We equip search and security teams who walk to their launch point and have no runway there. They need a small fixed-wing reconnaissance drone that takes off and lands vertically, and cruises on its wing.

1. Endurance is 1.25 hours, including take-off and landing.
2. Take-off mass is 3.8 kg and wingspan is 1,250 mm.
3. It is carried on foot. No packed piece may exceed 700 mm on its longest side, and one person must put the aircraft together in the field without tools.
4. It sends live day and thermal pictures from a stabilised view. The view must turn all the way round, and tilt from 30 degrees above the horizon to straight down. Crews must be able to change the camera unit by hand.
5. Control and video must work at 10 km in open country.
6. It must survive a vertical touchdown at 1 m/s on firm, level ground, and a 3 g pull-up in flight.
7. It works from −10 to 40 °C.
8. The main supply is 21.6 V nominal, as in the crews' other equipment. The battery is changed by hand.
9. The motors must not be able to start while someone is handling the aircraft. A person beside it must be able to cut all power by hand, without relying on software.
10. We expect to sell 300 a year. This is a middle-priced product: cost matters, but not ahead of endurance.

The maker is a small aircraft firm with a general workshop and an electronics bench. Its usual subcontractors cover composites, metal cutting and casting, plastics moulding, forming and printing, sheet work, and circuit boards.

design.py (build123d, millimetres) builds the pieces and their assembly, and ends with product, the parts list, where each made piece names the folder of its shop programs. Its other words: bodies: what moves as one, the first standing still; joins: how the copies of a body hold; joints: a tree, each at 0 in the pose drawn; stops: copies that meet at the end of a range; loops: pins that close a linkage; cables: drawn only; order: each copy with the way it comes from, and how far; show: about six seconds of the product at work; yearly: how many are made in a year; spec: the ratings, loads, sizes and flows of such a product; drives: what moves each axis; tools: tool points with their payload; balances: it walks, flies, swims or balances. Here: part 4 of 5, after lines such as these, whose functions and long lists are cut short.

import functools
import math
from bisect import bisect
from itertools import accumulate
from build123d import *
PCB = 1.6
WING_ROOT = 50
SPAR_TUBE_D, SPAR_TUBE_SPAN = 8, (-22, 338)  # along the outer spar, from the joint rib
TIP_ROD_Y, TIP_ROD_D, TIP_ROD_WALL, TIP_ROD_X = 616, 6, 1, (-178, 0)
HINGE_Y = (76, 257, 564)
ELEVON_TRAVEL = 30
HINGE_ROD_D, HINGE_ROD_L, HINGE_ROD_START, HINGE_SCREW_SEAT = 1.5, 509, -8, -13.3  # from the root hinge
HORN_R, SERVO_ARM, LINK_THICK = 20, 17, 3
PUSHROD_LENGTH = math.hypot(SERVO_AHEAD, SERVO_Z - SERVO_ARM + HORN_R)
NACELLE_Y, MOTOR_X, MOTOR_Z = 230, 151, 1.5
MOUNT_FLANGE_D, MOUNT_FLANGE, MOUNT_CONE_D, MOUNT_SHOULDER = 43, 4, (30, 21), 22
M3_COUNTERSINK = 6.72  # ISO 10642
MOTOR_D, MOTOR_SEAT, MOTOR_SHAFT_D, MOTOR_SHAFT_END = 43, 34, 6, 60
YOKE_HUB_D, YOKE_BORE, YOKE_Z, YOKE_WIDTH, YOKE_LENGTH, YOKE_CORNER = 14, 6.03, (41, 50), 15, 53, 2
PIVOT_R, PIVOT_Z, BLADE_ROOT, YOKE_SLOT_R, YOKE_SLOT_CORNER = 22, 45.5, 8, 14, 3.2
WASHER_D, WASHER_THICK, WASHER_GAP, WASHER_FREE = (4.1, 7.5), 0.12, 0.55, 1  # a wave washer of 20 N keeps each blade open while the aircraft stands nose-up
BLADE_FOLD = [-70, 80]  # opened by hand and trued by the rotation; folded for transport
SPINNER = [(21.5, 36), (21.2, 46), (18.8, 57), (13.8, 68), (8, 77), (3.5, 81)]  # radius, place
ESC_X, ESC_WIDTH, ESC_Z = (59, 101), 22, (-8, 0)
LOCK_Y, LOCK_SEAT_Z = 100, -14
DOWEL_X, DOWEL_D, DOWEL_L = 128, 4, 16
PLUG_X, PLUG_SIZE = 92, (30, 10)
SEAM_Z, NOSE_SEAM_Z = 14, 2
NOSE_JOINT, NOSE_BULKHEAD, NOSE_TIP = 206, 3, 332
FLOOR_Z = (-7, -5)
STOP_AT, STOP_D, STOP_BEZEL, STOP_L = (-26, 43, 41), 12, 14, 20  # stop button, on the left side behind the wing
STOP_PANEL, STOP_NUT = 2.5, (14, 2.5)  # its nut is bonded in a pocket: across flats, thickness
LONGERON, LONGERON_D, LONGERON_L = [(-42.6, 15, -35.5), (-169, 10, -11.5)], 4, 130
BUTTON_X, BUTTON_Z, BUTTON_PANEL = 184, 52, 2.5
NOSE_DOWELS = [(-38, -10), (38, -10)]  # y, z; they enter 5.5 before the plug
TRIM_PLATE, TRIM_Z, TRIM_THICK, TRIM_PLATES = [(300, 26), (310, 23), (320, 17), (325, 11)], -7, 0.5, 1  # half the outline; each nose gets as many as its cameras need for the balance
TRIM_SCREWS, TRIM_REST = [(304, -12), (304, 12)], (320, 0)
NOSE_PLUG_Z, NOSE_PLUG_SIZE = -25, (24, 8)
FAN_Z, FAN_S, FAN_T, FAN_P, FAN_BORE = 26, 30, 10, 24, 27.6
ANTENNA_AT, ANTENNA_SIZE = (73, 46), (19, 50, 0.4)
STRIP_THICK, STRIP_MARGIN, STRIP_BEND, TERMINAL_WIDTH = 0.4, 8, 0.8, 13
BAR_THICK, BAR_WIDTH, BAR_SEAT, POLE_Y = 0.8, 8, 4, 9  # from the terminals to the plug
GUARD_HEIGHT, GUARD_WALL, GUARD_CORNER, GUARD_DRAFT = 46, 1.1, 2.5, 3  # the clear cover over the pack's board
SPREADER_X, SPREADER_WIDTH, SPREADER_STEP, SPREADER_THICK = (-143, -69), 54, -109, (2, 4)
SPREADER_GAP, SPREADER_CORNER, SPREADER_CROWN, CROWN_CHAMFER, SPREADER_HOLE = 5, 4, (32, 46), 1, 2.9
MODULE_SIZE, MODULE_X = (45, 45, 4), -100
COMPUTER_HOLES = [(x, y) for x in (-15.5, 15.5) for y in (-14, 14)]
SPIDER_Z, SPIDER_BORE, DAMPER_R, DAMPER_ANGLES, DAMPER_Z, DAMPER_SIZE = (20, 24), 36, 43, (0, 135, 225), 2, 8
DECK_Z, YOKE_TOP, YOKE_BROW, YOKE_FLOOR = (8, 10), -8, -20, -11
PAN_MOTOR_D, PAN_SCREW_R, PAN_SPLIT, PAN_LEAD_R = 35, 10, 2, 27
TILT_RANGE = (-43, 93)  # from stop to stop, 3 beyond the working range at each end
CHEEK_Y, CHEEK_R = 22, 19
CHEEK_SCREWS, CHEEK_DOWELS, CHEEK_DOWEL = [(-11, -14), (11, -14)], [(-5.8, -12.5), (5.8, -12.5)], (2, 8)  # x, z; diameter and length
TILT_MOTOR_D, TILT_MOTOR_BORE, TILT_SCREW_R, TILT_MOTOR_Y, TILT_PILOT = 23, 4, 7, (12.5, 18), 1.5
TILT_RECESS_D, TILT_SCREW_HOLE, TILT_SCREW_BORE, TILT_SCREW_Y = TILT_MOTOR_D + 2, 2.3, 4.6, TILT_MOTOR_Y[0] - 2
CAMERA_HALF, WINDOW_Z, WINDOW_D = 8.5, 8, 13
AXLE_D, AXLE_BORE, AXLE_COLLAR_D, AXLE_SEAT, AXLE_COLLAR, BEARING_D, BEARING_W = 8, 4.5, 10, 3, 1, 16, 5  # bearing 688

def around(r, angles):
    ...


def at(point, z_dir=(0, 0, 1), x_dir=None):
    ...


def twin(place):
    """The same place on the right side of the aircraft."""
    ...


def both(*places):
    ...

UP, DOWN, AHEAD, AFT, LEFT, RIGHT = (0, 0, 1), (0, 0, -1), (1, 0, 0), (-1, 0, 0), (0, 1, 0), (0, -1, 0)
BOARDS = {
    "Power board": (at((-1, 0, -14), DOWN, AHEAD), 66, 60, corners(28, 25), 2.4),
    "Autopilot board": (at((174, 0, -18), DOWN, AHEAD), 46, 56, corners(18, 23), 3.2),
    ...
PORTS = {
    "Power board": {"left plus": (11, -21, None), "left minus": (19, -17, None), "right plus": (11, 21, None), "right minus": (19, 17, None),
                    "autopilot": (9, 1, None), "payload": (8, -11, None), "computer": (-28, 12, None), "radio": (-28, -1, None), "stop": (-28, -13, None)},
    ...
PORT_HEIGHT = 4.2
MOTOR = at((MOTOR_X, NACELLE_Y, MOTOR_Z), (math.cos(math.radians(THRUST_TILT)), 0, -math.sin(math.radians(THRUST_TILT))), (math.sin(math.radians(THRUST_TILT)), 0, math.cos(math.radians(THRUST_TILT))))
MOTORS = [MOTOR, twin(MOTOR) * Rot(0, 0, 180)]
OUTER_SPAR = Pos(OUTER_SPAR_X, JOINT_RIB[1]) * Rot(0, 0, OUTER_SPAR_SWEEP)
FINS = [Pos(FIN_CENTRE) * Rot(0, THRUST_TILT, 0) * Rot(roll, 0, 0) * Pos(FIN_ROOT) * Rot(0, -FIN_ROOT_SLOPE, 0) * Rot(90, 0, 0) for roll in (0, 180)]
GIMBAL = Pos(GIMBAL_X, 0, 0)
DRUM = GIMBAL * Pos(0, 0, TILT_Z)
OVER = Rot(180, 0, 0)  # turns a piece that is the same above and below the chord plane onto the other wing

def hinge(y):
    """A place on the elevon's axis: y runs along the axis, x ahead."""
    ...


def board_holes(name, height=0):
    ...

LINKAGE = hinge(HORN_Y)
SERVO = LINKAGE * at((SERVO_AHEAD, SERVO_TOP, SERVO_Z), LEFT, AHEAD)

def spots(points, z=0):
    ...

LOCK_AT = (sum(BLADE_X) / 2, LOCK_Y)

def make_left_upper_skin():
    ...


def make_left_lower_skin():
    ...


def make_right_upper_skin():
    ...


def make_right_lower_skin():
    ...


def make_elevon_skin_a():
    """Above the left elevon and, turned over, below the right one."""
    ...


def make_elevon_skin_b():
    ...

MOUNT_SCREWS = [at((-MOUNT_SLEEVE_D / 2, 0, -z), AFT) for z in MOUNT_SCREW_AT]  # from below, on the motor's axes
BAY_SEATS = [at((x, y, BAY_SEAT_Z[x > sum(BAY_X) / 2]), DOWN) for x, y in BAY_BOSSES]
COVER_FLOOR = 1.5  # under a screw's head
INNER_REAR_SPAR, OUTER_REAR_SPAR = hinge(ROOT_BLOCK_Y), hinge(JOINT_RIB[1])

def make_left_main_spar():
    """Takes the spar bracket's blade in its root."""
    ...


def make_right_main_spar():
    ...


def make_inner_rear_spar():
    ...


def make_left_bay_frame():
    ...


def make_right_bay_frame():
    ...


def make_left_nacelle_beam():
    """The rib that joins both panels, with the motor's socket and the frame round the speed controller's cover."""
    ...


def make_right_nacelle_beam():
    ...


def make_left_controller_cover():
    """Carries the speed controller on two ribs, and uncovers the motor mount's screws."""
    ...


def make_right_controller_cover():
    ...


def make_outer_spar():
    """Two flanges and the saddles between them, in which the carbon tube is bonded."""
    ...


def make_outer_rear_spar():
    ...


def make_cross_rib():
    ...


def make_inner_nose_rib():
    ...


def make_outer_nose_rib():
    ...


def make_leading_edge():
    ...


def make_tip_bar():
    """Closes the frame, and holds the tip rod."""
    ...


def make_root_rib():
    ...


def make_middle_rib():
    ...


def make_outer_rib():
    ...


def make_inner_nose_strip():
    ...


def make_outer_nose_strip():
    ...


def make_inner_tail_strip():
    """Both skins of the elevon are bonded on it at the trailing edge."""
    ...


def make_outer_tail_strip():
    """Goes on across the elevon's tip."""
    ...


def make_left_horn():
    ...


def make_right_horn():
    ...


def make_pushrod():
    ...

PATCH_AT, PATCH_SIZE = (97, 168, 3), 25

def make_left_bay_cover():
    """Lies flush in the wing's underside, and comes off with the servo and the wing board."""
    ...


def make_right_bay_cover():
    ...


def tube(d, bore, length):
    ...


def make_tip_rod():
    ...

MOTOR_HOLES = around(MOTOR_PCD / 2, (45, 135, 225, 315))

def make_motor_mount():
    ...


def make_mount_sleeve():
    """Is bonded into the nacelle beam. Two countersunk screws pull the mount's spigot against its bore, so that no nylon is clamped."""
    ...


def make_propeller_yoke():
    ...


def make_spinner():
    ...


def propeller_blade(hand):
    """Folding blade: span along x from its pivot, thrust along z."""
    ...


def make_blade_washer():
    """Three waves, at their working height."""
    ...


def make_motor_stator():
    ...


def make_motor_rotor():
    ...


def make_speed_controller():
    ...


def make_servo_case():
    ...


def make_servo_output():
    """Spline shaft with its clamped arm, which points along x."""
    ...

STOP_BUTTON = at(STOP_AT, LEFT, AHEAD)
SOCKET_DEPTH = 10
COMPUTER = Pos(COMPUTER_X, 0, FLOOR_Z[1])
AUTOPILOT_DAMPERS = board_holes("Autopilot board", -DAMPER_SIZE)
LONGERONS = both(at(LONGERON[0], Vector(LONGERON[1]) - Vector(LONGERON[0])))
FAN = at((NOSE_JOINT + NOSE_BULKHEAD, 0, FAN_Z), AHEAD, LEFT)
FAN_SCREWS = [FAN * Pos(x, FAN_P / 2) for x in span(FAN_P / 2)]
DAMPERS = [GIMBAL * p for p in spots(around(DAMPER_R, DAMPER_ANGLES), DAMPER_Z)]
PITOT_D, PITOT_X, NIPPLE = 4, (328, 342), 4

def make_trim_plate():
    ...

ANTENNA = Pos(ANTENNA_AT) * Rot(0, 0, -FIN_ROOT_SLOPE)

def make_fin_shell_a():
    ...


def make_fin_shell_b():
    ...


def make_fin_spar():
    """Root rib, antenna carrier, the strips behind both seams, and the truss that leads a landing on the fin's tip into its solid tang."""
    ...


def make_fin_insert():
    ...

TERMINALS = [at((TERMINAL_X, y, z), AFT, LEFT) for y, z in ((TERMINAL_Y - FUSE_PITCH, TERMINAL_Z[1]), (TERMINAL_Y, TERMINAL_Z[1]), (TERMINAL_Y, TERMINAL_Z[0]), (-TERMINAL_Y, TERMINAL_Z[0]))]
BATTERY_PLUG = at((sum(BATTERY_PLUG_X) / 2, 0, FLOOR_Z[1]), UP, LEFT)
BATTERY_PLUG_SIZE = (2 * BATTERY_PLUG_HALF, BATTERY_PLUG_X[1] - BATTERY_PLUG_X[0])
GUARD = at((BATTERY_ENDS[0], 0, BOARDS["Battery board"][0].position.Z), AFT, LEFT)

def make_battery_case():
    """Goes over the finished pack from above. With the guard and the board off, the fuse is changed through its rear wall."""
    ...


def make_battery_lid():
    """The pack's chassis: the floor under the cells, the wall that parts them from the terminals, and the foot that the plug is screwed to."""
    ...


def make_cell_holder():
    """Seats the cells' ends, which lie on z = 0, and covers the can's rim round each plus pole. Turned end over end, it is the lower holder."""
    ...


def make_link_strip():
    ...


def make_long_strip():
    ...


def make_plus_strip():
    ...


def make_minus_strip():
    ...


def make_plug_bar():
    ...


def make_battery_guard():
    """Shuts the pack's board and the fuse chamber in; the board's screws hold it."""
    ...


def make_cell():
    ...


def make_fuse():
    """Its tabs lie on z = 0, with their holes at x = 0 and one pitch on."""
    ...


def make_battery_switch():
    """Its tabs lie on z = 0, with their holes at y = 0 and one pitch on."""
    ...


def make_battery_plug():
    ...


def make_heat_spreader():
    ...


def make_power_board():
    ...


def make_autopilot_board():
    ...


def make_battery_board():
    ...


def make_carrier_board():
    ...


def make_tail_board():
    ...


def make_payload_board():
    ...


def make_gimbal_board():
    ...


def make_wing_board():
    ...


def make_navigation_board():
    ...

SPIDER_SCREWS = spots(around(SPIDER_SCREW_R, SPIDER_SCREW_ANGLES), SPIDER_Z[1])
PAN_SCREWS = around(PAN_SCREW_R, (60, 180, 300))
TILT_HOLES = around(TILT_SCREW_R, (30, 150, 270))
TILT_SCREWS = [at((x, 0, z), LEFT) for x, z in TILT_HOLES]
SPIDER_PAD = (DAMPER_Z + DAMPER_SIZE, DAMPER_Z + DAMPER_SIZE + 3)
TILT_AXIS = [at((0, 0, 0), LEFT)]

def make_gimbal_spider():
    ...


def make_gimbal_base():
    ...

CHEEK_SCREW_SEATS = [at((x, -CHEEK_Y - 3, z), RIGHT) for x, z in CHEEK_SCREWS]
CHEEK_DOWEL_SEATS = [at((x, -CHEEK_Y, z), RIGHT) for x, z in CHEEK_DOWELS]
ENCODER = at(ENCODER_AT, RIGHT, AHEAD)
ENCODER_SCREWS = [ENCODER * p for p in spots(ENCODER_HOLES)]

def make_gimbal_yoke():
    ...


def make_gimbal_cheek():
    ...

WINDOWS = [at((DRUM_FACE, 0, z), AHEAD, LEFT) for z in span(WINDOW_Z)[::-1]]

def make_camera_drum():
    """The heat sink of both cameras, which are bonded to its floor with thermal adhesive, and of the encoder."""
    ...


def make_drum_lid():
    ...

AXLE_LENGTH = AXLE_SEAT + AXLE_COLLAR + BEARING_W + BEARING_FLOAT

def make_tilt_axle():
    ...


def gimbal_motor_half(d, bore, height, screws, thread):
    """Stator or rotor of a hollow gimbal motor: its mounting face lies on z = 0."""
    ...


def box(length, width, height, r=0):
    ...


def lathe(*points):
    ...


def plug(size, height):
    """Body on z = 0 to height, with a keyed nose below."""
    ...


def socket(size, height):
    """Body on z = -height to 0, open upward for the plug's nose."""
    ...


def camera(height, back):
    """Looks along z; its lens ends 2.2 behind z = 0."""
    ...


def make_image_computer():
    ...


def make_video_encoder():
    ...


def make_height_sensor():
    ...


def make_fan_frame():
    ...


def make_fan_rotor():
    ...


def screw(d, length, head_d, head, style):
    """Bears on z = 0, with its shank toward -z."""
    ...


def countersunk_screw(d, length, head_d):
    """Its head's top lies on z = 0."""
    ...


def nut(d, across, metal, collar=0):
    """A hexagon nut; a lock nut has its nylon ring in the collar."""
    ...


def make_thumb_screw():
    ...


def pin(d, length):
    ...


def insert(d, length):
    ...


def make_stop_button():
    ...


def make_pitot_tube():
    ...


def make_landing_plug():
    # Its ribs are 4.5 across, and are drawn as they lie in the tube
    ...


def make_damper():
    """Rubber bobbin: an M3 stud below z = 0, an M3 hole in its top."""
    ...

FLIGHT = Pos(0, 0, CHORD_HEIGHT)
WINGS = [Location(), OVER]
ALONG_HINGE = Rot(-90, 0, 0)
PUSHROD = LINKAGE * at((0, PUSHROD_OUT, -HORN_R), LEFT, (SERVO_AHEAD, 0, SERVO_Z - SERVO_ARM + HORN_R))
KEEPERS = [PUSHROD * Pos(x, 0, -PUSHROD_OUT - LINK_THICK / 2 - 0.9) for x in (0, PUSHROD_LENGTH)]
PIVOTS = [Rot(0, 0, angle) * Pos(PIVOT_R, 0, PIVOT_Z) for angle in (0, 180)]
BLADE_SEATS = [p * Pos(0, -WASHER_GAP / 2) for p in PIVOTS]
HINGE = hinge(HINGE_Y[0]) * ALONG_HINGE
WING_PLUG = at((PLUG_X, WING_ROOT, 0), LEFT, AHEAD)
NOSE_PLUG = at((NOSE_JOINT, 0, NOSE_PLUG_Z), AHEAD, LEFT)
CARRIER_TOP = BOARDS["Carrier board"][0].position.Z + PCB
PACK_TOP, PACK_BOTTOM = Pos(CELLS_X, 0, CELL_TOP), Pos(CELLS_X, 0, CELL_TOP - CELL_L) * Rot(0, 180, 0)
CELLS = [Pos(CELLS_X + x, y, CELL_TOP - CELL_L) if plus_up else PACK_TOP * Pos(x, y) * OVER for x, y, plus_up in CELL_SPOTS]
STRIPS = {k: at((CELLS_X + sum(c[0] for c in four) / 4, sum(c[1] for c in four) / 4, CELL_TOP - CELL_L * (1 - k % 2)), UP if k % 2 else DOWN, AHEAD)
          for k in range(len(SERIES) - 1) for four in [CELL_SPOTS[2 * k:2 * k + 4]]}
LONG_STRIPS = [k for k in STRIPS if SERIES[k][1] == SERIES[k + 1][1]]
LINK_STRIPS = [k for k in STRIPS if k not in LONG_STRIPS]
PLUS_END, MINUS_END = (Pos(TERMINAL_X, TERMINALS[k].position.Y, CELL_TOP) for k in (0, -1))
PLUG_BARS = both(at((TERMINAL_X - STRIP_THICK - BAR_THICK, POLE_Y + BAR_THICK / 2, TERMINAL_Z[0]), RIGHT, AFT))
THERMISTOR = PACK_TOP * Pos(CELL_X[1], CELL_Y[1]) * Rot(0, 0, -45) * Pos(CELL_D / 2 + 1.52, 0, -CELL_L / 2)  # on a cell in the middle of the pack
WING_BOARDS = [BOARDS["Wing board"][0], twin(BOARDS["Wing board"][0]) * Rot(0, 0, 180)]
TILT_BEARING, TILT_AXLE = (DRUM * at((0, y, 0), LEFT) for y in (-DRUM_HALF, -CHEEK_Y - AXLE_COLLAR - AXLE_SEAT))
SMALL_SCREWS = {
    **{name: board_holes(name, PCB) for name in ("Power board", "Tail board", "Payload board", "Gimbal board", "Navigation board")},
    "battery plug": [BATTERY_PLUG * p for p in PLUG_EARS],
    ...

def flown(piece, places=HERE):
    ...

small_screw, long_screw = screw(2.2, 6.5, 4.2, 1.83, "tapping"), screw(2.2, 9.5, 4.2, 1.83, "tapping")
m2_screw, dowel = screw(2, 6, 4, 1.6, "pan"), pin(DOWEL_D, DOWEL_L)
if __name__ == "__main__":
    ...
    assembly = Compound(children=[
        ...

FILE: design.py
        *flown(dowel, both(at((DOWEL_X, WING_ROOT - DOWEL_L / 2, 0), LEFT))),  # Wing dowel
        *flown(dowel, [at((NOSE_JOINT - 6, y, z), AHEAD) for y, z in NOSE_DOWELS]),  # Nose dowel
        *flown(make_pitot_tube(), [at((PITOT_X[0], 0, NOSE_SEAM_Z), AHEAD)]),  # Pitot tube
        *flown(make_trim_plate(), [Pos(0, 0, TRIM_Z + k * TRIM_THICK) for k in range(TRIM_PLATES)]),  # Trim plate
        *flown(small_screw, spots(TRIM_SCREWS, TRIM_Z + TRIM_PLATES * TRIM_THICK)),  # Trim screw
        *flown(make_fin_spar(), FINS),  # Fin spar
        *flown(make_fin_insert(), FINS),  # Fin insert
        *flown(make_fin_shell_a(), FINS),  # Fin shell A
        *flown(make_fin_shell_b(), FINS),  # Fin shell B
        *flown(box(*ANTENNA_SIZE, 1.5), [fin * ANTENNA for fin in FINS]),  # Link antenna

        *flown(make_left_main_spar()),  # Left main spar
        *flown(make_right_main_spar()),  # Right main spar
        *flown(make_inner_rear_spar(), [wing * INNER_REAR_SPAR for wing in WINGS]),  # Inner rear spar
        *flown(make_left_bay_frame()),  # Left bay frame
        *flown(make_leading_edge(), WINGS),  # Leading edge
        *flown(make_left_nacelle_beam()),  # Left nacelle beam
        *flown(make_right_bay_frame()),  # Right bay frame
        *flown(make_right_nacelle_beam()),  # Right nacelle beam
        *flown(make_outer_spar(), [wing * OUTER_SPAR for wing in WINGS]),  # Outer spar
        *flown(make_outer_rear_spar(), [wing * OUTER_REAR_SPAR for wing in WINGS]),  # Outer rear spar
        *flown(make_cross_rib(), WINGS),  # Cross rib
        *flown(make_inner_nose_rib(), WINGS),  # Inner nose rib
        *flown(make_outer_nose_rib(), WINGS),  # Outer nose rib
        *flown(make_tip_bar(), WINGS),  # Tip bar
        *flown(tube(SPAR_TUBE_D, SPAR_TUBE_D - 2, SPAR_TUBE_SPAN[1] - SPAR_TUBE_SPAN[0]), both(OUTER_SPAR * Pos(0, SPAR_TUBE_SPAN[0]) * ALONG_HINGE)),  # Spar tube
        *flown(make_tip_rod(), both(at((TIP_ROD_X[0], TIP_ROD_Y, 0), AHEAD))),  # Tip rod

        *flown(make_landing_plug(), both(at((TIP_ROD_X[0], TIP_ROD_Y, 0), AHEAD))),  # Landing plug
        *flown(make_left_upper_skin()),  # Left upper skin
        *flown(make_left_lower_skin()),  # Left lower skin
        *flown(make_right_upper_skin()),  # Right upper skin
        *flown(make_right_lower_skin()),  # Right lower skin
        *flown(make_left_bay_cover()),  # Left bay cover
        *flown(make_right_bay_cover()),  # Right bay cover
        *flown(insert(2, 3), both(*BAY_SEATS)),  # Cover insert
        *flown(m2_screw, both(*[p * Pos(0, 0, COVER_FLOOR) for p in BAY_SEATS])),  # Cover screw
        *flown(make_thumb_screw(), both(at((*LOCK_AT, LOCK_SEAT_Z), DOWN))),  # Wing lock screw
        *flown(make_root_rib(), WINGS),  # Root rib
        *flown(make_middle_rib(), WINGS),  # Middle rib
        *flown(make_outer_rib(), WINGS),  # Outer rib
        *flown(make_inner_nose_strip(), [wing * hinge(HINGE_Y[0]) for wing in WINGS]),  # Inner nose strip
        *flown(make_outer_nose_strip(), [wing * hinge(HINGE_Y[1]) for wing in WINGS]),  # Outer nose strip
        *flown(make_inner_tail_strip(), WINGS),  # Inner tail strip
        *flown(make_outer_tail_strip(), WINGS),  # Outer tail strip
        *flown(pin(HINGE_ROD_D, HINGE_ROD_L), both(HINGE * Pos(0, 0, HINGE_ROD_START))),  # Hinge rod
        *flown(screw(2.2, 4.5, 4.2, 1.83, "tapping"), both(HINGE * Pos(0, 0, HINGE_SCREW_SEAT) * OVER)),  # Hinge screw
        *flown(make_elevon_skin_a(), WINGS),  # Elevon skin A
        *flown(make_elevon_skin_b(), WINGS),  # Elevon skin B
        *flown(make_left_horn()),  # Left horn
        *flown(make_right_horn()),  # Right horn
        *flown(make_servo_case(), both(SERVO)),  # Servo case
        *flown(make_servo_output(), both(SERVO * Rot(0, 0, 90))),  # Servo output
        *flown(make_pushrod(), both(PUSHROD)),  # Pushrod
        *flown(lathe((0.96, 0), (2.5, 0), (2.5, 0.7), (0.96, 0.7)), both(*KEEPERS)),  # Pushrod keeper

        *flown(make_motor_mount(), MOTORS),  # Motor mount
        *flown(make_mount_sleeve(), both(MOTOR)),  # Mount sleeve
        *flown(countersunk_screw(3, 6, M3_COUNTERSINK), both(*[MOTOR * p for p in MOUNT_SCREWS])),  # Mount screw
        *flown(make_motor_stator(), MOTORS),  # Motor stator
        *flown(make_motor_rotor(), MOTORS),  # Motor rotor
        *flown(screw(3, 8, 5.5, 3, "cap"), [m * at((x, y, -MOUNT_FLANGE), DOWN) for m in MOTORS for x, y in MOTOR_HOLES]),  # Motor screw
        *flown(make_propeller_yoke(), MOTORS),  # Propeller yoke
        *flown(nut(6, 10, 5.2, 1.8), [m * Pos(0, 0, YOKE_Z[1]) for m in MOTORS]),  # Propeller nut
        *flown(propeller_blade(-1), [MOTORS[0] * p for p in BLADE_SEATS]),  # Left blade
        *flown(propeller_blade(1), [MOTORS[1] * p for p in BLADE_SEATS]),  # Right blade
        *flown(make_blade_washer(), [m * p * at((0, BLADE_ROOT / 2, 0), LEFT) for m in MOTORS for p in BLADE_SEATS]),  # Blade washer
        *flown(screw(3, 20, 5.7, 1.65, "button"), [m * p * at((0, YOKE_WIDTH / 2, 0), LEFT) for m in MOTORS for p in PIVOTS]),  # Blade screw
        *flown(nut(3, 5.5, 2.4, 1.6), [m * p * at((0, -YOKE_WIDTH / 2, 0), RIGHT, UP) for m in MOTORS for p in PIVOTS]),  # Blade nut
        *flown(make_spinner(), MOTORS),  # Spinner
        *flown(screw(3, 25, 5.7, 1.65, "button"), [m * Pos(0, 0, SPINNER[-1][1]) for m in MOTORS]),  # Spinner screw
        *flown(make_speed_controller(), both(at((sum(ESC_X) / 2, NACELLE_Y, ESC_Z[1]), DOWN, AHEAD))),  # Speed controller
        *flown(make_left_controller_cover()),  # Left controller cover
        *flown(make_right_controller_cover()),  # Right controller cover

        *flown(make_battery_case()),  # Battery case
        *flown(make_battery_lid()),  # Battery lid
        *flown(make_cell_holder(), [PACK_TOP, PACK_BOTTOM]),  # Cell holder
        *flown(make_cell(), CELLS),  # Cell
        *flown(make_link_strip(), [STRIPS[k] for k in LINK_STRIPS]),  # Link strip
        *flown(make_long_strip(), [STRIPS[k] for k in LONG_STRIPS]),  # Long strip
        *flown(make_plus_strip(), [PLUS_END]),  # Plus strip
        *flown(make_minus_strip(), [MINUS_END]),  # Minus strip
        *flown(make_plug_bar(), PLUG_BARS),  # Plug bar
        *flown(pin(3, 6), [THERMISTOR]),  # Thermistor
        *flown(insert(5, 6), TERMINALS),  # Terminal insert
        *flown(screw(5, 8, 9.5, 2.75, "button"), [p * Pos(0, 0, STRIP_THICK + BAR_THICK) for p in TERMINALS]),  # Terminal screw
        *flown(make_fuse(), [TERMINALS[0] * Pos(0, 0, STRIP_THICK)]),  # Main fuse
        *flown(make_battery_switch(), TERMINALS[1:2]),  # Battery switch
        *flown(make_battery_board(), [BOARDS["Battery board"][0]]),  # Battery board
        *flown(make_battery_guard(), [GUARD]),  # Battery guard
        *flown(long_screw, [p * OVER for p in board_holes("Battery board", -GUARD_WALL)]),  # Guard screw
        *flown(make_battery_plug(), [BATTERY_PLUG]),  # Battery plug
        *flown(socket(BATTERY_PLUG_SIZE, FLOOR_Z[1] - BOARDS["Power board"][0].position.Z), [BATTERY_PLUG]),  # Battery socket

        *flown(make_power_board(), [BOARDS["Power board"][0]]),  # Power board
        *flown(make_autopilot_board(), [BOARDS["Autopilot board"][0]]),  # Autopilot board
        *flown(make_damper(), [*AUTOPILOT_DAMPERS, *DAMPERS]),  # Damper
        *flown(screw(3, 5, 5.7, 1.65, "button"), board_holes("Autopilot board", PCB)),  # Autopilot screw
        *flown(screw(3, 6, 5.7, 1.65, "button"), [p * Pos(0, 0, SPIDER_PAD[1] - DAMPER_Z) for p in DAMPERS]),  # Damper screw
        *flown(make_carrier_board(), [BOARDS["Carrier board"][0]]),  # Carrier board
        *flown(box(*MODULE_SIZE, 1), [Pos(MODULE_X, 0, CARRIER_TOP)]),  # Radio module
        *flown(box(MODULE_SIZE[0] - 5, MODULE_SIZE[1] - 5, SPREADER_GAP - MODULE_SIZE[2]), [Pos(MODULE_X, 0, CARRIER_TOP + MODULE_SIZE[2])]),  # Thermal pad
        *flown(make_heat_spreader(), [Pos(0, 0, CARRIER_TOP + SPREADER_GAP)]),  # Heat spreader
        *flown(tube(4.5, 2.7, SPREADER_GAP), board_holes("Carrier board", PCB)),  # Spreader spacer
        *flown(screw(2.5, 12, 5, 2.1, "pan"), board_holes("Carrier board", PCB + SPREADER_GAP + SPREADER_THICK[0])),  # Spreader screw
        *flown(insert(2.5, 4), board_holes("Carrier board")),  # Carrier insert
        *flown(make_image_computer(), [COMPUTER]),  # Image computer
        *flown(m2_screw, [COMPUTER * p * OVER for p in spots(COMPUTER_HOLES, FLOOR_Z[0] - FLOOR_Z[1])]),  # Computer screw
        *flown(make_tail_board(), [BOARDS["Tail board"][0]]),  # Tail board
        *flown(make_height_sensor(), [BOARDS["Tail board"][0]]),  # Height sensor
        *flown(make_wing_board(), WING_BOARDS),  # Wing board
        *flown(make_navigation_board(), [BOARDS["Navigation board"][0]]),  # Navigation board
        *flown(box(PATCH_SIZE, PATCH_SIZE, PCB, 1), [Pos(PATCH_AT)]),  # Satellite antenna base
        *flown(box(PATCH_SIZE - 4, PATCH_SIZE - 4, 4, 2), [Pos(PATCH_AT) * Pos(0, 0, PCB)]),  # Satellite antenna patch
        *flown(make_payload_board(), [BOARDS["Payload board"][0]]),  # Payload board
        *flown(small_screw, [p for places in SMALL_SCREWS.values() for p in places]),  # Small screw
        *flown(plug(PLUG_SIZE, 8), both(WING_PLUG)),  # Wing plug
        *flown(socket(PLUG_SIZE, SOCKET_DEPTH), both(WING_PLUG)),  # Wing socket
        *flown(plug(NOSE_PLUG_SIZE, 7), [NOSE_PLUG]),  # Nose plug
        *flown(socket(NOSE_PLUG_SIZE, 8), [NOSE_PLUG]),  # Nose socket
        *flown(lathe((0, -12), (3.5, -12), (3.5, 0), (4.2, 0), (4.2, 2), (3, 2), (3, 5.5), (2, 6.5), (0, 6.5)), [Pos(BUTTON_X, 0, BUTTON_Z)]),  # Arming button
        *flown(nut(7, 10, 2), [at((BUTTON_X, 0, BUTTON_Z - BUTTON_PANEL), DOWN)]),  # Button nut
        *flown(make_stop_button(), [STOP_BUTTON]),  # Stop button
        *flown(nut(STOP_D, *STOP_NUT), [STOP_BUTTON * Pos(0, 0, -STOP_PANEL) * OVER]),  # Stop nut
        *flown(make_fan_frame(), [FAN]),  # Fan frame
        *flown(make_fan_rotor(), [FAN]),  # Fan rotor
        *flown(screw(2.9, 16, 5.6, 2.4, "tapping"), [p * Pos(0, 0, FAN_T) for p in FAN_SCREWS]),  # Fan screw

        *flown(make_gimbal_spider(), [GIMBAL]),  # Gimbal spider
        *flown(make_gimbal_base(), [GIMBAL]),  # Gimbal base
        *flown(make_gimbal_board(), [BOARDS["Gimbal board"][0]]),  # Gimbal board
        *flown(long_screw, [GIMBAL * p for p in SPIDER_SCREWS + CHEEK_SCREW_SEATS]),  # Gimbal screw
        *flown(gimbal_motor_half(PAN_MOTOR_D, 9.5, DECK_Z[0] - PAN_SPLIT, PAN_SCREWS, 2.5), [GIMBAL * at((0, 0, DECK_Z[0]), DOWN, AHEAD)]),  # Pan stator
        *flown(gimbal_motor_half(PAN_MOTOR_D, 9.5, PAN_SPLIT - YOKE_TOP - 0.1, PAN_SCREWS, 2.5), [GIMBAL * Pos(0, 0, YOKE_TOP)]),  # Pan rotor
        *flown(screw(2.5, 6, 5, 2.1, "pan"), [GIMBAL * at((x, y, z), way) for z, way in ((DECK_Z[1], UP), (YOKE_FLOOR, DOWN)) for x, y in PAN_SCREWS]),  # Pan screw
        *flown(lathe((0, -4), (4.25, -4), (4.25, DECK_Z[1]), (6.5, DECK_Z[1]), (6.5, DECK_Z[1] + 1.2), (0, DECK_Z[1] + 1.2)), [GIMBAL]),  # Slip ring stator
        *flown(lathe((0, YOKE_FLOOR), (2.5, YOKE_FLOOR), (2.5, -4.1), (0, -4.1)), [GIMBAL]),  # Slip ring rotor
        *flown(make_gimbal_yoke(), [GIMBAL]),  # Gimbal yoke
        *flown(make_gimbal_cheek(), [GIMBAL]),  # Gimbal cheek
        *flown(pin(*CHEEK_DOWEL), [GIMBAL * p * Pos(0, 0, -CHEEK_DOWEL[1] / 2) for p in CHEEK_DOWEL_SEATS]),  # Cheek dowel
        *flown(make_tilt_axle(), [TILT_AXLE]),  # Tilt axle
        *flown(tube(AXLE_BORE + 0.03, AXLE_BORE - 0.6, AXLE_LENGTH), [TILT_AXLE]),  # Cable bush
        *flown(tube(10.6, AXLE_D, BEARING_W), [TILT_BEARING]),  # Tilt bearing inner ring
        *flown(tube(BEARING_D, 10.8, BEARING_W), [TILT_BEARING]),  # Tilt bearing outer ring
        *flown(gimbal_motor_half(TILT_MOTOR_D, TILT_MOTOR_BORE, CHEEK_Y - TILT_MOTOR_Y[1], TILT_HOLES, 2), [DRUM * at((0, CHEEK_Y, 0), RIGHT, AHEAD)]),  # Tilt stator
        *flown(gimbal_motor_half(TILT_MOTOR_D, TILT_MOTOR_BORE, TILT_MOTOR_Y[1] - TILT_MOTOR_Y[0] - 0.1, TILT_HOLES, 2), [DRUM * at((0, TILT_MOTOR_Y[0], 0), LEFT, AFT)]),  # Tilt rotor
        *flown(m2_screw, [DRUM * p * end for end in (Pos(0, 0, CHEEK_Y + 3), at((0, 0, TILT_SCREW_Y), DOWN)) for p in TILT_SCREWS]),  # Tilt screw
        *flown(make_camera_drum(), [DRUM]),  # Camera drum
        *flown(make_drum_lid(), [DRUM]),  # Drum lid
        *flown(camera(13, 31), [DRUM * WINDOWS[0]]),  # Day camera
        *flown(camera(17, 27), [DRUM * WINDOWS[1]]),  # Thermal camera
        *flown(make_video_encoder(), [DRUM * ENCODER]),  # Video encoder
        *flown(m2_screw, [DRUM * p * Pos(0, 0, PCB) for p in ENCODER_SCREWS]),  # Encoder screw
        *flown(lathe((0, -1), (WINDOW_D / 2, -1), (WINDOW_D / 2, 0), (0, 0)), [DRUM * WINDOWS[0]]),  # Day window
        *flown(lathe((0, -1), (WINDOW_D / 2, -1), (WINDOW_D / 2, 0), (0, 0)), [DRUM * WINDOWS[1]]),  # Thermal window
    ])


# ---------------------------------------------------------------- product

WHITE, DARK, SMOKE, DEEP_SMOKE = "#e2e2e0 plastic", "#2a2b2d plastic", "#70747a clear", "#303234 clear"


def made(material, finish, *names, **more):
    return {name: {"folder": name.lower().replace(" ", "_"), "material": material, "finish": finish, **more} for name in names}


def unit(name, finish, material, grams, threads=None):
    return {"bought": name, "finish": finish, "material": material, "grams": grams, **({"threads": threads} if threads else {})}


def thread(d, start, end, male=False):
    return {"male": male, "d": d, "pitch": {2: 0.4, 2.5: 0.45, 3: 0.5, 6: 1, 7: 0.75, 12: 0.75}[d], "from": list(start), "to": list(end)}


def tapped(d, places, depth):
    return [thread(d, (x, y, 0), (x, y, depth)) for x, y in places]


def copies(name, first, last=None):
    return [f"{name}-{k}" for k in range(first, (last or first) + 1)]


def small(key):
    keys = list(SMALL_SCREWS)
    first = 1 + sum(len(SMALL_SCREWS[k]) for k in keys[:keys.index(key)])
    return copies("Small screw", first, first + len(SMALL_SCREWS[key]) - 1)


def put(names, way=None, travel=30):
    names = [names] if isinstance(names, str) else names
    return {"put": names, "from": [round(v, 4) for v in way], "travel": travel} if way else {"put": names}


def point(place):
    return [round(v, 3) for v in (FLIGHT * place).position]


def axis(place):
    return [round(v, 5) for v in Plane(place).z_dir]


def hinged(name, on, moves, place, **more):
    return {"name": name, "type": "hinge", "on": on, "moves": moves, "at": point(place), "axis": axis(place), **more}


def port(board, name, place=None):
    """The mouth of a socket, looking along the lead."""
    x, y, angle = PORTS[board][name]
    seat = (place or BOARDS[board][0]) * Pos(x, y, PCB)
    return seat * Pos(0, 0, PORT_HEIGHT) if angle is None else seat * Pos(0, 0, PORT_HEIGHT / 2) * Rot(0, 0, angle) * Rot(0, 90, 0)


def cable(d, finishes, start, *points, side=1, bodies=("frame", "frame")):
    """Cores side by side, one for each finish, between two places that look along them. A point between is (x, y, z) on the left side, or such a place."""
    *points, end = points
    knots = [p.position if isinstance(p, Location) else Vector(p[0], side * p[1], p[2]) for p in (start, *points, end)]
    ways = [Plane(p).z_dir if isinstance(p, Location) else ((b - a).normalized() + (c - b).normalized()).normalized() for p, a, b, c in zip(points, knots, knots[1:], knots[2:])]
    ways, on = [Plane(start).z_dir, *ways, -Plane(end).z_dir], [bodies[0]] * (len(knots) - 1) + [bodies[1]]
    across = [Plane(start).x_dir]
    for a, b in zip(ways, ways[1:]):
        across.append(across[-1] - (a + b) * (across[-1].dot(b) / (1 + a.dot(b))))
    count = len(finishes)
    offsets = around(d / 2 / math.sin(math.pi / count), range(0, 360, 360 // count)) if count > 1 else [(0, 0)]
    return [{"d": d, "finish": finish, "through": [[body, point(Pos(p + u * x + way.cross(u) * y)), [round(v, 3) for v in way]] for body, p, way, u in zip(on, knots, ways, across)]}
            for finish, (x, y) in zip(finishes, offsets)]


MOTOR_NAME = "brushless outrunner motor 3520, 650 KV, 1000 W, M6 shaft in two ball bearings, knurled propeller seat"
SERVO_NAME = "digital servo 23 x 12, metal gears 300:1, ball-raced, 0.62 N m at 8.4 V, with clamp arm"
PAN_NAME = "hollow-shaft gimbal motor 2805 with bearings and 14-bit absolute encoder, 12 V, 0.1 N m"
TILT_NAME = "hollow-shaft gimbal motor 1804 with bearings and 14-bit absolute encoder, 12 V, 0.04 N m"
SLIP_NAME, FAN_NAME, PATCH_NAME = "capsule slip ring 8.5 mm, 12 ways, 1 A", "axial fan 30 x 30 x 10, 5 V, 7 m3/h", "active GNSS patch antenna 25 x 25, 3.3 V"

PIECES = {
    **made("PA12", WHITE, "Equipment tray", "Left side frame", "Right side frame", "Front bulkhead", "Rear bulkhead", "Tail bulkhead", "Computer shelf", "Tail hoop", "Fin post", "Rear hatch bow", "Front hatch bow",
           "Left main spar", "Right main spar", "Inner rear spar", "Left bay frame", "Right bay frame", "Left nacelle beam", "Right nacelle beam", "Outer spar", "Outer rear spar",
           "Cross rib", "Inner nose rib", "Outer nose rib", "Leading edge", "Tip bar", "Root rib", "Middle rib", "Outer rib", "Fin insert",
           "Battery case", "Battery lid", "Cell holder", "Gimbal spider", "Gimbal base", "Gimbal yoke", "Gimbal cheek", "Drum lid"),
    **made("PA12", "#c4c5c6 plastic", "Nose tray", "Nose bulkhead"),
    **made("PA12", "#ecebd2 plastic", "Nose latch"),
    **made("PA12", DARK, "Tail cap", "Fin spar", "Left bay cover", "Right bay cover", "Left controller cover", "Right controller cover", "Left horn", "Right horn", "Spinner", "Battery catch",
           "Inner nose strip", "Outer nose strip", "Inner tail strip", "Outer tail strip"),
    **made("PC", SMOKE, "Upper shell", "Lower shell", "Hatch", "Nose cowl", "Elevon skin A", "Elevon skin B", "Battery guard"),
    **made("PC", SMOKE, "Left upper skin", "Left lower skin", "Right upper skin", "Right lower skin", flexible=True),  # a springy film only until it is bonded to the frame
    **made("PC", DEEP_SMOKE, "Fin shell A", "Fin shell B"),
    **made("aluminium 7075-T6", "aluminium", "Spar bracket"),
    **made("aluminium 6061-T6", "aluminium", "Motor mount", "Mount sleeve", "Heat spreader", "Tilt axle"),
    **made("aluminium 6061-T6", "black anodised aluminium", "Propeller yoke"),
    **made("aluminium 6061-T6", "#e2e2e0 paint", "Camera drum"),
    **made("aluminium 7075-T6", "white paint", "Tip rod"),
    **made("stainless steel 304", "stainless steel", "Pushrod"),  # hard-drawn wire of 1200 MPa
    **made("stainless steel 304", "stainless steel", "Trim plate"),
    **made("copper", "nickel", "Link strip", "Long strip", "Plus strip", "Minus strip", "Plug bar"),
    **made("foam", "black rubber", "Landing pad"),  # closed-cell, 200 kg/m3, self-adhesive
    **made("FR4", "#18b41c plastic", *BOARDS),
    # Screws into metal that have no lock nut are set with thread locker.
    **{name: {"bought": size} for name, size in {
        "Bracket screw": "ISO4762 M3x10", "Tail screw": "ISO7380 M3x8", "Frame insert": "INSERT M3x4", "Shell screw": "TAPPING 2.2x6.5", "Small screw": "TAPPING 2.2x6.5", "Gimbal screw": "TAPPING 2.2x9.5",
        "Guard screw": "TAPPING 2.2x9.5", "Trim screw": "TAPPING 2.2x6.5", "Terminal insert": "INSERT M5x6", "Terminal screw": "ISO7380 M5x8", "Cheek dowel": "ISO2338 2x8",
        "Fan screw": "TAPPING 2.9x16", "Magnet": "MAGNET 6x3", "Wing dowel": "ISO2338 4x16", "Nose dowel": "ISO2338 4x16", "Hinge screw": "TAPPING 2.2x4.5", "Cover insert": "INSERT M2x3",
        "Cover screw": "ISO7045 M2x6", "Computer screw": "ISO7045 M2x6", "Tilt screw": "ISO7045 M2x6", "Encoder screw": "ISO7045 M2x6", "Pan screw": "ISO7045 M2.5x6", "Spreader screw": "ISO7045 M2.5x12", "Carrier insert": "INSERT M2.5x4",
        "Mount screw": "ISO10642 M3x6", "Motor screw": "ISO4762 M3x8", "Propeller nut": "ISO7040 M6", "Blade screw": "ISO7380 M3x20", "Blade nut": "ISO10511 M3", "Spinner screw": "ISO7380 M3x25",
        "Autopilot screw": "ISO7380 M3x5", "Damper screw": "ISO7380 M3x6", "Tilt bearing inner ring": "BEARING 688", "Tilt bearing outer ring": "BEARING 688"}.items()},
    "Cell": unit("lithium-ion power cell 21700, 3.6 V 5.0 Ah, 60 A, 13 milliohm, with vent and current interrupter", "#7d8fa8 paint", "steel", 70),
    "Blade washer": {**unit(f"wave spring washer 7.5 x 4.1 x 0.12, {WASHER_FREE} high when free, 20 N", "stainless steel", "spring steel", 0.03), "flexible": True},
    "Main fuse": unit("bolt-down fuse SF30, 80 A 32 V", "#d9d4c4 plastic", "pa66 and copper", 5),
    "Battery switch": unit("solid-state battery switch, 40 V 100 A, 0.6 milliohm, with soft start and inputs for discharge and charge", "black plastic", "epoxy and copper", 14),
    "Thermistor": unit("NTC thermistor 10 k, bead 3 x 6", "black plastic", "epoxy", 0.1),
    "Hinge rod": unit("pultruded carbon rod 1.5, 509 long", "black plastic", "carbon fibre", 1.4),
    "Wing lock screw": unit("knurled thumb screw M3 x 10, low, head 12 x 2.5, with nylon patch", "stainless steel", "stainless steel 303", 2.6, [thread(3, (0, 0, 0), (0, 0, -10), True)]),
    "Spar tube": unit("pultruded carbon tube 8 x 6, 360 long", "black plastic", "carbon fibre", 12),
    "Longeron": unit("pultruded carbon rod 4, 130 long", "black plastic", "carbon fibre", 2.5),
    "Landing plug": unit("ribbed polyurethane end plug for 6 x 1 tube", "white plastic", "polyurethane", 0.2),
    "Pushrod keeper": unit("push-on retainer for 2 mm rod", "stainless steel", "stainless steel", 0.1),
    "Cable bush": unit("silicone cable sleeve 4.5 x 0.3, 10.5 long", "grey rubber", "silicone", 0.05),
    "Pitot tube": unit("pitot tube 4 x 14 with 3.1 hose nipple", "aluminium", "aluminium", 0.6),
    "Spreader spacer": unit("spacer sleeve 4.5 x 2.7 x 5", "aluminium", "aluminium", 0.15),
    "Damper": unit("rubber buffer mount 8 x 8 M3, stud and tapped hole", "grey rubber", "silicone on steel", 1.5, [thread(3, (0, 0, 0), (0, 0, -4.5), True), thread(3, (0, 0, DAMPER_SIZE), (0, 0, DAMPER_SIZE / 2))]),
    "Motor stator": unit(MOTOR_NAME, "black anodised aluminium", "aluminium, steel and copper", 110, tapped(3, MOTOR_HOLES, 5)),
    "Motor rotor": unit(MOTOR_NAME, "#2c2c2e paint", "aluminium, steel and magnets", 85,
                        [thread(6, (0, 0, YOKE_Z[1] - 2), (0, 0, MOTOR_SHAFT_END), True), thread(3, (0, 0, MOTOR_SHAFT_END), (0, 0, MOTOR_SHAFT_END - 7))]),
    "Left blade": unit("folding carbon propeller blade 12.5 x 6, left hand, 8 mm root", "#242426 plastic", "carbon fibre", 8),
    "Right blade": unit("folding carbon propeller blade 12.5 x 6, right hand, 8 mm root", "#242426 plastic", "carbon fibre", 8),
    "Speed controller": unit("brushless speed controller 60 A, 25.2 V, with 8 V 5 A servo supply, current telemetry and heat sink", "black anodised aluminium", "aluminium and FR4", 28),
    "Servo case": unit(SERVO_NAME, "black anodised aluminium", "aluminium and steel", 19),
    "Servo output": unit(SERVO_NAME, "black anodised aluminium", "aluminium and steel", 2),
    "Pan stator": unit(PAN_NAME, "black anodised aluminium", "aluminium, steel and copper", 20, tapped(2.5, PAN_SCREWS, 4.5)),
    "Pan rotor": unit(PAN_NAME, "black anodised aluminium", "aluminium, steel and magnets", 21, tapped(2.5, PAN_SCREWS, 4.5)),
    "Tilt stator": unit(TILT_NAME, "black anodised aluminium", "aluminium, steel and copper", 7, tapped(2, TILT_HOLES, 4)),
    "Tilt rotor": unit(TILT_NAME, "black anodised aluminium", "aluminium, steel and magnets", 7, tapped(2, TILT_HOLES, 4.5)),
    "Slip ring stator": unit(SLIP_NAME, "black plastic", "plastic and gold contacts", 2.5),
    "Slip ring rotor": unit(SLIP_NAME, "black plastic", "plastic and gold contacts", 0.5),
    "Day camera": unit("colour camera module 4K with lens and rate gyro, 5 V 1.5 W", "black plastic", "aluminium and glass", 14),
    "Thermal camera": unit("thermal camera core 640 x 512 with 9 mm lens, 5 V 0.8 W", "black plastic", "aluminium and germanium", 18),
    "Video encoder": unit("video encoder board 30 x 28, two camera inputs, single-pair Ethernet, 5 V 1.5 W", "#18b41c plastic", "FR4", 5),
    "Day window": unit("coated glass window 13 x 1", "#39406e clear", "glass", 0.3),
    "Thermal window": unit("coated germanium window 13 x 1", "#3c3f66 paint", "germanium", 0.7),
    "Radio module": unit("solder-down mesh radio module 45 x 45, 2.4 GHz, two antennas, 5 V 6 W", "#c9cacc paint", "FR4 with steel shield", 24),
    "Thermal pad": unit("self-adhesive thermal gap pad 40 x 40 x 1.25", "grey rubber", "silicone", 5),  # drawn as it is squeezed, to 1
    "Image computer": unit("image computer with two Ethernet ports, 12 V 10 W, in a finned case", "#55585c paint", "aluminium and FR4", 130, tapped(2, COMPUTER_HOLES, 5)),
    "Link antenna": unit("flexible 2.4 GHz dipole antenna 19 x 50 with coaxial lead", "#e0a018 plastic", "polyimide", 1),
    "Height sensor": unit("laser height sensor module, 12 m, 5 V 0.4 W", "black plastic", "polycarbonate", 3),
    "Sensor window": unit("scratch-proof glass window 19 x 13 x 1, coated for infrared", "#39406e clear", "glass", 0.6),
    "Satellite antenna base": unit(PATCH_NAME, "#3fae35 plastic", "FR4", 2),
    "Satellite antenna patch": unit(PATCH_NAME, "white plastic", "ceramic", 8),
    "Fan frame": unit(FAN_NAME, "#c9ccd2 plastic", "pbt, glass-filled", 5.2),
    "Fan rotor": unit(FAN_NAME, "dark grey plastic", "pbt, glass-filled", 3.6),
    "Arming button": unit("lit momentary push button 7 mm, sealed, 24 V 0.5 A", "#e8e36a plastic", "polycarbonate", 2, [thread(7, (0, 0, 0), (0, 0, -7), True)]),
    "Button nut": unit("panel nut M7 x 0.75", "nickel", "brass", 0.7, tapped(7, [(0, 0)], 2)),
    "Stop button": unit("latching stop button 12 mm, sealed, gold contacts, 24 V 0.5 A", "#c0281e plastic", "polycarbonate and aluminium", 5, [thread(STOP_D, (0, 0, 0), (0, 0, -8), True)]),
    "Stop nut": unit("panel nut M12 x 0.75", "nickel", "brass", 1.2, tapped(STOP_D, [(0, 0)], STOP_NUT[1])),
    "Battery plug": unit("keyed blade plug, 2 x 90 A and 4 signal contacts", "#e3b52a plastic", "pa6 and brass", 9),
    "Battery socket": unit("keyed floating blade socket, 2 x 90 A and 4 signal contacts", "#e3b52a plastic", "pa6 and brass", 8),
    "Wing plug": unit("blind-mate wing plug, 2 x 50 A and 9 signal contacts", "#9db9d8 plastic", "pa6 and brass", 6),
    "Wing socket": unit("floating blind-mate wing socket, 2 x 50 A and 9 signal contacts", "#9db9d8 plastic", "pa6 and brass", 6),
    "Nose plug": unit("blind-mate payload plug, 14 contacts, 3 A", "black plastic", "pa6 and brass", 3),
    "Nose socket": unit("floating blind-mate payload socket, 14 contacts, 3 A", "black plastic", "pa6 and brass", 3),
}

BODIES = {"frame": [], "pan": ["Gimbal yoke-1", "Gimbal cheek-1", *copies("Cheek dowel", 1, 2), "Tilt axle-1", "Cable bush-1", "Tilt bearing inner ring-1", "Tilt stator-1", "Pan rotor-1", "Slip ring rotor-1", *copies("Pan screw", 4, 6), *copies("Tilt screw", 1, 3), *copies("Gimbal screw", 4, 5)],
          "tilt": ["Camera drum-1", "Drum lid-1", "Tilt bearing outer ring-1", "Tilt rotor-1", "Day camera-1", "Thermal camera-1", "Day window-1", "Thermal window-1", "Video encoder-1", *copies("Encoder screw", 1, 2), *copies("Tilt screw", 4, 6)]}
JOINTS = [hinged("gimbal pan", "frame", "pan", GIMBAL), hinged("gimbal tilt", "pan", "tilt", DRUM * TILT_AXIS[0], range=list(TILT_RANGE))]
STOPS = [{"joint": "gimbal tilt", "at": end, "between": ["Camera drum-1", "Gimbal yoke-1"]} for end in TILT_RANGE]
DRIVES = [{"joint": "gimbal pan", "by": ["Pan stator-1", "Pan rotor-1"], "rated": 0.05, "peak": 0.1, "speed": 200, "brake": False},
          {"joint": "gimbal tilt", "by": ["Tilt stator-1", "Tilt rotor-1"], "rated": 0.02, "peak": 0.04, "speed": 200, "brake": False}]
LOOPS, WING_ORDER = [], []
SERVO_TRAVEL = round(math.degrees(math.asin(HORN_R * math.sin(math.radians(ELEVON_TRAVEL)) / SERVO_ARM)))

STRIP_NAMES = {k: f"{name}-{n}" for name, ks in (("Link strip", LINK_STRIPS), ("Long strip", LONG_STRIPS)) for n, k in enumerate(ks, 1)}
ALL_CELLS = copies("Cell", 1, len(CELLS))

# The camera drum is sealed for life, its lid and windows with an elastic adhesive, and is changed as a whole.
JOINS = [[a, b, how] for how, pairs in {
    "glue": [*[(f"{hand} side frame-1", c) for hand in ("Left", "Right") for c in ("Equipment tray-1", "Front bulkhead-1", "Rear bulkhead-1")], ("Battery catch-1", "Equipment tray-1"),
             *[(c, "Computer shelf-1") for c in ("Tail bulkhead-1", "Tail hoop-1", "Fin post-1")], *[(rod, c) for rod in copies("Longeron", 1, 2) for c in ("Tail bulkhead-1", "Fin post-1")],
             ("Hatch-1", "Rear hatch bow-1"), ("Hatch-1", "Front hatch bow-1"), *zip(copies("Magnet", 1, 4), ["Right side frame-1", "Left side frame-1"] * 2), *zip(copies("Magnet", 5, 8), ["Rear hatch bow-1"] * 2 + ["Front hatch bow-1"] * 2),
             *[pair for name in ("Wing dowel", "Wing socket") for pair in zip(copies(name, 1, 2), ("Left side frame-1", "Right side frame-1"))],
             *[(c, "Front bulkhead-1") for c in (*copies("Nose latch", 1, 2), *copies("Nose dowel", 1, 2), "Nose socket-1")],
             ("Nose bulkhead-1", "Nose tray-1"), ("Nose plug-1", "Nose bulkhead-1"), ("Pitot tube-1", "Nose tray-1"), ("Stop nut-1", "Rear bulkhead-1"), ("Sensor window-1", "Tail cap-1"), ("Landing pad-1", "Tail cap-1"),
             ("Battery lid-1", "Battery case-1"), ("Cell holder-2", "Battery lid-1"), *[(c, holder) for c in ALL_CELLS for holder in copies("Cell holder", 1, 2)], ("Thermistor-1", ALL_CELLS[-1]),
             ("Satellite antenna base-1", "Left bay cover-1"), ("Thermal pad-1", "Radio module-1"), ("Slip ring stator-1", "Gimbal base-1"), ("Slip ring rotor-1", "Gimbal yoke-1"), ("Tilt axle-1", "Gimbal cheek-1"),
             ("Tilt bearing outer ring-1", "Drum lid-1"), *[(c, "Camera drum-1") for c in ("Drum lid-1", "Day camera-1", "Thermal camera-1", "Day window-1", "Thermal window-1")],
             *[(f"{a}-{k}", f"{b}-{k}") for k in (1, 2) for a, b in (("Link antenna", "Fin spar"), ("Fin shell A", "Fin spar"), ("Fin shell B", "Fin spar"), ("Fin shell A", "Fin insert"), ("Fin shell B", "Fin insert"), ("Fin shell A", "Fin shell B"))]],
    # The knurled inserts, here and in the wings, are melted in, and the silicone sleeve is pushed in
    "press": [*[(c, "Tail bulkhead-1") for c in copies("Frame insert", 1, 5)], *[(c, "Computer shelf-1") for c in copies("Carrier insert", 1, 4)], *[(c, "Front bulkhead-1") for c in copies("Frame insert", 6, 9)],
              *[(c, "Nose tray-1") for c in copies("Frame insert", 10, 12)], *[(c, "Battery lid-1") for c in copies("Terminal insert", 1, 4)],
              *[(c, "Gimbal yoke-1") for c in copies("Cheek dowel", 1, 2)], ("Cable bush-1", "Tilt axle-1")],
    "solder": [("Battery socket-1", "Power board-1"), ("Radio module-1", "Carrier board-1"), ("Height sensor-1", "Tail board-1"), *[(c, "Battery plug-1") for c in copies("Plug bar", 1, 2)]],
    # The nickel-plated strips are laser welded to each pole
    "weld": [*[(strip, c) for k, strip in STRIP_NAMES.items() for c in ALL_CELLS[2 * k:2 * k + 4]], *[("Minus strip-1", c) for c in ALL_CELLS[:2]], *[("Plus strip-1", c) for c in ALL_CELLS[-2:]]],
    "magnet": list(zip(copies("Magnet", 1, 4), copies("Magnet", 5, 8))),
    # The fins' tongues are ramped detents, not square barbs
    "snap": [("Battery guard-1", "Battery catch-1"), ("Nose bulkhead-1", "Nose latch-1"), ("Nose bulkhead-1", "Nose latch-2"), ("Fin spar-1", "Fin post-1"), ("Fin spar-2", "Fin post-1")],
}.items() for a, b in pairs]

for k, (side, hand, sign) in enumerate((("left", "Left", 1), ("right", "Right", -1)), 1):
    one = lambda name: f"{name}-{k}"
    some = lambda name, count: copies(name, (k - 1) * count + 1, k * count)
    sided = lambda place: place if sign > 0 else twin(place)
    way = lambda place, by=1: [by * v for v in axis(sided(place))]
    spar, bay, beam, cover, cooler, horn = (f"{hand} {name}-1" for name in ("main spar", "bay frame", "nacelle beam", "bay cover", "controller cover", "horn"))
    rear, outer, outer_rear, cross, edge, tip = map(one, ("Inner rear spar", "Outer spar", "Outer rear spar", "Cross rib", "Leading edge", "Tip bar"))
    noses, motor = [one("Inner nose rib"), one("Outer nose rib")], MOTORS[k - 1]
    skins, ribs = [f"{hand} upper skin-1", f"{hand} lower skin-1"], [one("Root rib"), one("Middle rib"), one("Outer rib")]
    top, bottom = [one("Elevon skin A"), one("Elevon skin B")][::sign]
    strips = [one(f"{panel} {edge} strip") for edge in ("nose", "tail") for panel in ("Inner", "Outer")]
    outboard, ahead = way(LINKAGE * ALONG_HINGE), way(LINKAGE * Rot(0, 90, 0))
    BODIES |= {f"{side} rotor": [one("Motor rotor"), one("Propeller yoke"), one("Propeller nut"), one("Spinner"), one("Spinner screw"), *some("Blade screw", 2), *some("Blade nut", 2), *some("Blade washer", 2)],
               f"{side} blade 1": [f"{hand} blade-1"], f"{side} blade 2": [f"{hand} blade-2"], f"{side} elevon": [*ribs, *strips, horn, top, bottom, one("Hinge rod"), one("Hinge screw")],
               f"{side} servo arm": [one("Servo output")], f"{side} pushrod": [one("Pushrod"), *some("Pushrod keeper", 2)]}
    JOINTS += [hinged(f"{side} propeller", "frame", f"{side} rotor", motor),
               *[hinged(f"{side} blade fold {n}", f"{side} rotor", f"{side} blade {n}", motor * p * ALONG_HINGE, range=BLADE_FOLD, holds_by=[washer, f"{hand} blade-{n}"])
                 for n, (p, washer) in enumerate(zip(PIVOTS, some("Blade washer", 2)), 1)],
               hinged(f"{side} servo", "frame", f"{side} servo arm", sided(SERVO), range=[-SERVO_TRAVEL, SERVO_TRAVEL]),
               hinged(f"{side} pushrod", f"{side} servo arm", f"{side} pushrod", sided(PUSHROD * Pos(PUSHROD_LENGTH, 0))),
               hinged(f"{side} elevon", "frame", f"{side} elevon", sided(LINKAGE * ALONG_HINGE))]
    LOOPS += [{"between": [f"{side} pushrod", f"{side} elevon"], "at": point(sided(PUSHROD)), "axis": outboard}]
    DRIVES += [{"joint": f"{side} propeller", "by": [one("Motor stator"), one("Motor rotor")], "rated": 0.45, "peak": 0.66, "speed": 69000, "brake": False},
               {"joint": f"{side} servo", "by": [one("Servo case"), one("Servo output")], "rated": 0.25, "peak": 0.59, "speed": 500, "brake": False}]
    JOINS += [[a, b, "glue"] for a, b in (
        (rear, spar), (bay, spar), *[(c, beam) for c in (spar, rear, bay, outer, outer_rear, edge, one("Spar tube"), one("Mount sleeve"))], (one("Speed controller"), cooler), (one("Spar tube"), outer), (one("Wing plug"), bay),
        *[(a, b) for a in (cross, tip) for b in (outer, outer_rear)], *[(a, b) for a in noses for b in (outer, edge)], (edge, tip), (one("Tip rod"), tip),
        *[(skin, c) for skin in skins for c in (spar, rear, bay, beam, outer, outer_rear, cross, *noses, edge, tip)], skins, (top, bottom), *[(skin, rib) for skin in (top, bottom) for rib in (*ribs, *strips, horn)])]
    JOINS += [[a, b, "press"] for a, b in (*[(c, bay) for c in some("Cover insert", 6)], (one("Landing plug"), one("Tip rod")), *[(c, one("Pushrod")) for c in some("Pushrod keeper", 2)])]
    WING_ORDER += [
        {"group": f"{side} motor", "steps": [put(one("Motor mount")), put([one("Motor stator"), one("Motor rotor")], axis(motor)), put(some("Motor screw", 4), way(MOTOR, -1), 50)]},
        {"group": f"{side} cover", "steps": [put(cover), put([one("Servo case"), one("Servo output")], UP, 40), put(small(f"{side} servo"), outboard, 10), put(one("Wing board"), UP), put(small(f"{side} board"), UP),
                                             *([put(["Satellite antenna base-1", "Satellite antenna patch-1"], UP)] if sign > 0 else [])]},
        *[{"group": f"{side} blade and washer {n}", "steps": [put(f"{hand} blade-{n}"), put(washer, axis(motor * p * ALONG_HINGE), 5)]} for n, (p, washer) in enumerate(zip(PIVOTS, some("Blade washer", 2)), 1)],
        {"group": f"{side} propeller", "steps": [put(one("Propeller yoke")), *[put(f"@{side} blade and washer {n}", way(MOTOR, -1)) for n in (1, 2)],
                                                 *[put(c, axis(motor * p * ALONG_HINGE), 20) for c, p in zip(some("Blade screw", 2), PIVOTS)],
                                                 *[put(c, axis(motor * p * ALONG_HINGE * OVER), 10) for c, p in zip(some("Blade nut", 2), PIVOTS)]]},
        {"group": f"{side} controller", "steps": [put(cooler), put(one("Speed controller"), UP)]},
        {"group": f"{side} control surface", "steps": [put(bottom), put([*ribs, horn], UP, 50), *[put(strip, UP) for strip in strips], put(top, UP)]},
        {"group": f"{side} outer panel", "steps": [put(outer), put(cross, AFT), put(outer_rear, AFT), put(noses, AHEAD), put(edge, AHEAD), put(tip, (0, sign, 0))]},
        {"group": f"{side} wing", "steps": [
            put(spar), put(rear, (0, sign, 0)), put(bay, AHEAD), put(beam, (0, sign, 0), 40), put(some("Cover insert", 6), DOWN, 20),
            put(one("Spar tube"), way(OUTER_SPAR * ALONG_HINGE), 40), put(f"@{side} outer panel", way(OUTER_SPAR * ALONG_HINGE), 350),
            put(one("Tip rod"), AFT, 60), put(one("Landing plug"), AFT, 10), put(one("Wing plug"), (0, -sign, 0), 15),
            *([put("Navigation board-1", DOWN), put(small("Navigation board"), DOWN)] if sign > 0 else []),
            put(one("Mount sleeve"), axis(motor), 40), put(skins[1], DOWN, 50), put(skins[0], UP, 50),
            put(f"@{side} motor", axis(motor), 50), put(some("Mount screw", 2), way(MOTOR * MOUNT_SCREWS[0]), 30), put(f"@{side} controller", DOWN, 40), put(small(f"{side} controller"), DOWN, 25),
            put(f"@{side} control surface", [-v for v in ahead], 30), put(one("Hinge rod"), way(HINGE, -1), HINGE_ROD_L + 25), put(one("Hinge screw"), way(HINGE, -1), 25),
            put(f"@{side} cover", DOWN, 40), put(some("Cover screw", 6), DOWN, 20),
            put(one("Pushrod"), outboard, 15), put(some("Pushrod keeper", 2), [-v for v in outboard], 8)]}]

ORDER = [
    *WING_ORDER,
    *[{"group": f"fin {k}", "steps": [put(f"Fin shell B-{k}"), put(f"Fin spar-{k}", axis(fin)), put(f"Fin insert-{k}", axis(fin)), put(f"Link antenna-{k}", axis(fin)), put(f"Fin shell A-{k}", axis(fin))]} for k, fin in enumerate(FINS, 1)],
    {"group": "cells", "steps": [put("Cell holder-2"), put(ALL_CELLS, UP, 20), put("Thermistor-1", UP, 50), put("Cell holder-1", UP, 10),
                                 *[put(strip, UP if k % 2 else DOWN, 10) for k, strip in STRIP_NAMES.items()], put(["Plus strip-1", "Minus strip-1"], UP, 60)]},
    {"group": "pack plug", "steps": [put("Battery plug-1"), put(copies("Plug bar", 1, 2), AHEAD, 10)]},
    {"group": "battery", "steps": [
        put("Battery lid-1"), put(copies("Terminal insert", 1, 4), AFT, 15), put("@cells", UP, 90), {"put": ["Battery switch-1"], "path": [[-10, 0, 0], [0, 0, 60]]}, put("@pack plug", UP, 70),
        put(small("battery plug"), UP), put("Main fuse-1", AFT), put(copies("Terminal screw", 1, 4), AFT, 15), put("Battery case-1", UP, 90), put("Battery board-1", AFT), put("Battery guard-1", AFT), put(copies("Guard screw", 1, 4), AFT)]},
    {"group": "drum", "steps": [put("Camera drum-1"), put(["Tilt stator-1", "Tilt rotor-1"], LEFT), put(copies("Tilt screw", 4, 6), RIGHT, 45), put(["Day camera-1", "Thermal camera-1"], RIGHT, 45),
                                put("Video encoder-1", RIGHT, 20), put(copies("Encoder screw", 1, 2), RIGHT, 20),
                                put(["Day window-1", "Thermal window-1"], AHEAD, 10), put("Drum lid-1", RIGHT, 15), put(["Tilt bearing inner ring-1", "Tilt bearing outer ring-1"], RIGHT, 15)]},
    {"group": "cheek", "steps": [put("Gimbal cheek-1"), put("Tilt axle-1", LEFT, 15), put("Cable bush-1", LEFT, 15)]},
    {"group": "gimbal", "steps": [
        put("Gimbal base-1"), put(["Pan stator-1", "Pan rotor-1"], DOWN), put(copies("Pan screw", 1, 3), UP), put("Gimbal yoke-1", DOWN), put(copies("Pan screw", 4, 6), DOWN, 60),
        put(["Slip ring stator-1", "Slip ring rotor-1"], UP, 40), put("@drum", RIGHT, 70), put(copies("Tilt screw", 1, 3), LEFT, 15),
        put(copies("Cheek dowel", 1, 2), RIGHT, 10), put("@cheek", RIGHT), put(copies("Gimbal screw", 4, 5), RIGHT, 20),
        put("Gimbal board-1", UP), put(small("Gimbal board"), UP), put("Gimbal spider-1", UP), put(copies("Gimbal screw", 1, 3), UP)]},
    {"group": "nose", "steps": [
        put("Nose tray-1"), put("Nose bulkhead-1", AFT), put(copies("Frame insert", 10, 12), UP), *[put(c, UP) for c in copies("Trim plate", 1, TRIM_PLATES)], put(copies("Trim screw", 1, 2), UP),
        put("Pitot tube-1", AHEAD), put("Nose plug-1", AFT), put("Payload board-1", UP, 80), put(small("Payload board"), AHEAD, 10),
        put(["Fan frame-1", "Fan rotor-1"], AHEAD), put(copies("Fan screw", 1, 2), AHEAD), put(copies("Damper", 5, 7), UP), put("@gimbal", UP, 155), put(copies("Damper screw", 1, 3), UP), put("Nose cowl-1", UP, 60)]},
    {"group": "tail cap", "steps": [put("Tail board-1"), put("Height sensor-1", AFT), put("Tail cap-1", AFT), put(small("Tail board"), AHEAD), put("Sensor window-1", AFT, 10)]},
    {"group": "tail", "steps": [
        put("Computer shelf-1"), put(copies("Carrier insert", 1, 4), UP), put("Tail hoop-1", DOWN, 40), put("Fin post-1", AFT), put("Tail bulkhead-1", AHEAD),
        *[put(rod, [-v for v in axis(place)], LONGERON_L + 5) for rod, place in zip(copies("Longeron", 1, 2), LONGERONS)], put(copies("Frame insert", 1, 5), AHEAD), put("Carrier board-1", UP),
        put("Radio module-1", UP), put(["Thermal pad-1", *copies("Spreader spacer", 1, 4)], UP), put("Heat spreader-1", UP), put(copies("Spreader screw", 1, 4), UP), put("@tail cap", AFT), put(small("cap"), AFT), put("Landing pad-1", AFT, 10)]},
    {"group": "front", "steps": [
        put("Front bulkhead-1"), put(copies("Frame insert", 6, 9), DOWN), put("Arming button-1", UP), put("Button nut-1", DOWN, 12), {"put": ["Image computer-1"], "path": [[0, 0, 1], [-60, 0, 1]]},
        put(copies("Computer screw", 1, 4), DOWN, 12), put(copies("Damper", 1, 4), DOWN), {"put": ["Autopilot board-1"], "path": [[0, 0, -1], [-60, 0, -1]]}, put(copies("Autopilot screw", 1, 4), DOWN)]},
    {"group": "rear", "steps": [put("Rear bulkhead-1"), put("Stop nut-1", RIGHT, 10)]},
    {"group": "power", "steps": [put("Power board-1"), put("Battery socket-1", UP)]},
    {"group": "hatch", "steps": [put("Hatch-1"), put(["Rear hatch bow-1", "Front hatch bow-1"], DOWN, 40), put(copies("Magnet", 5, 8), DOWN, 10)]},
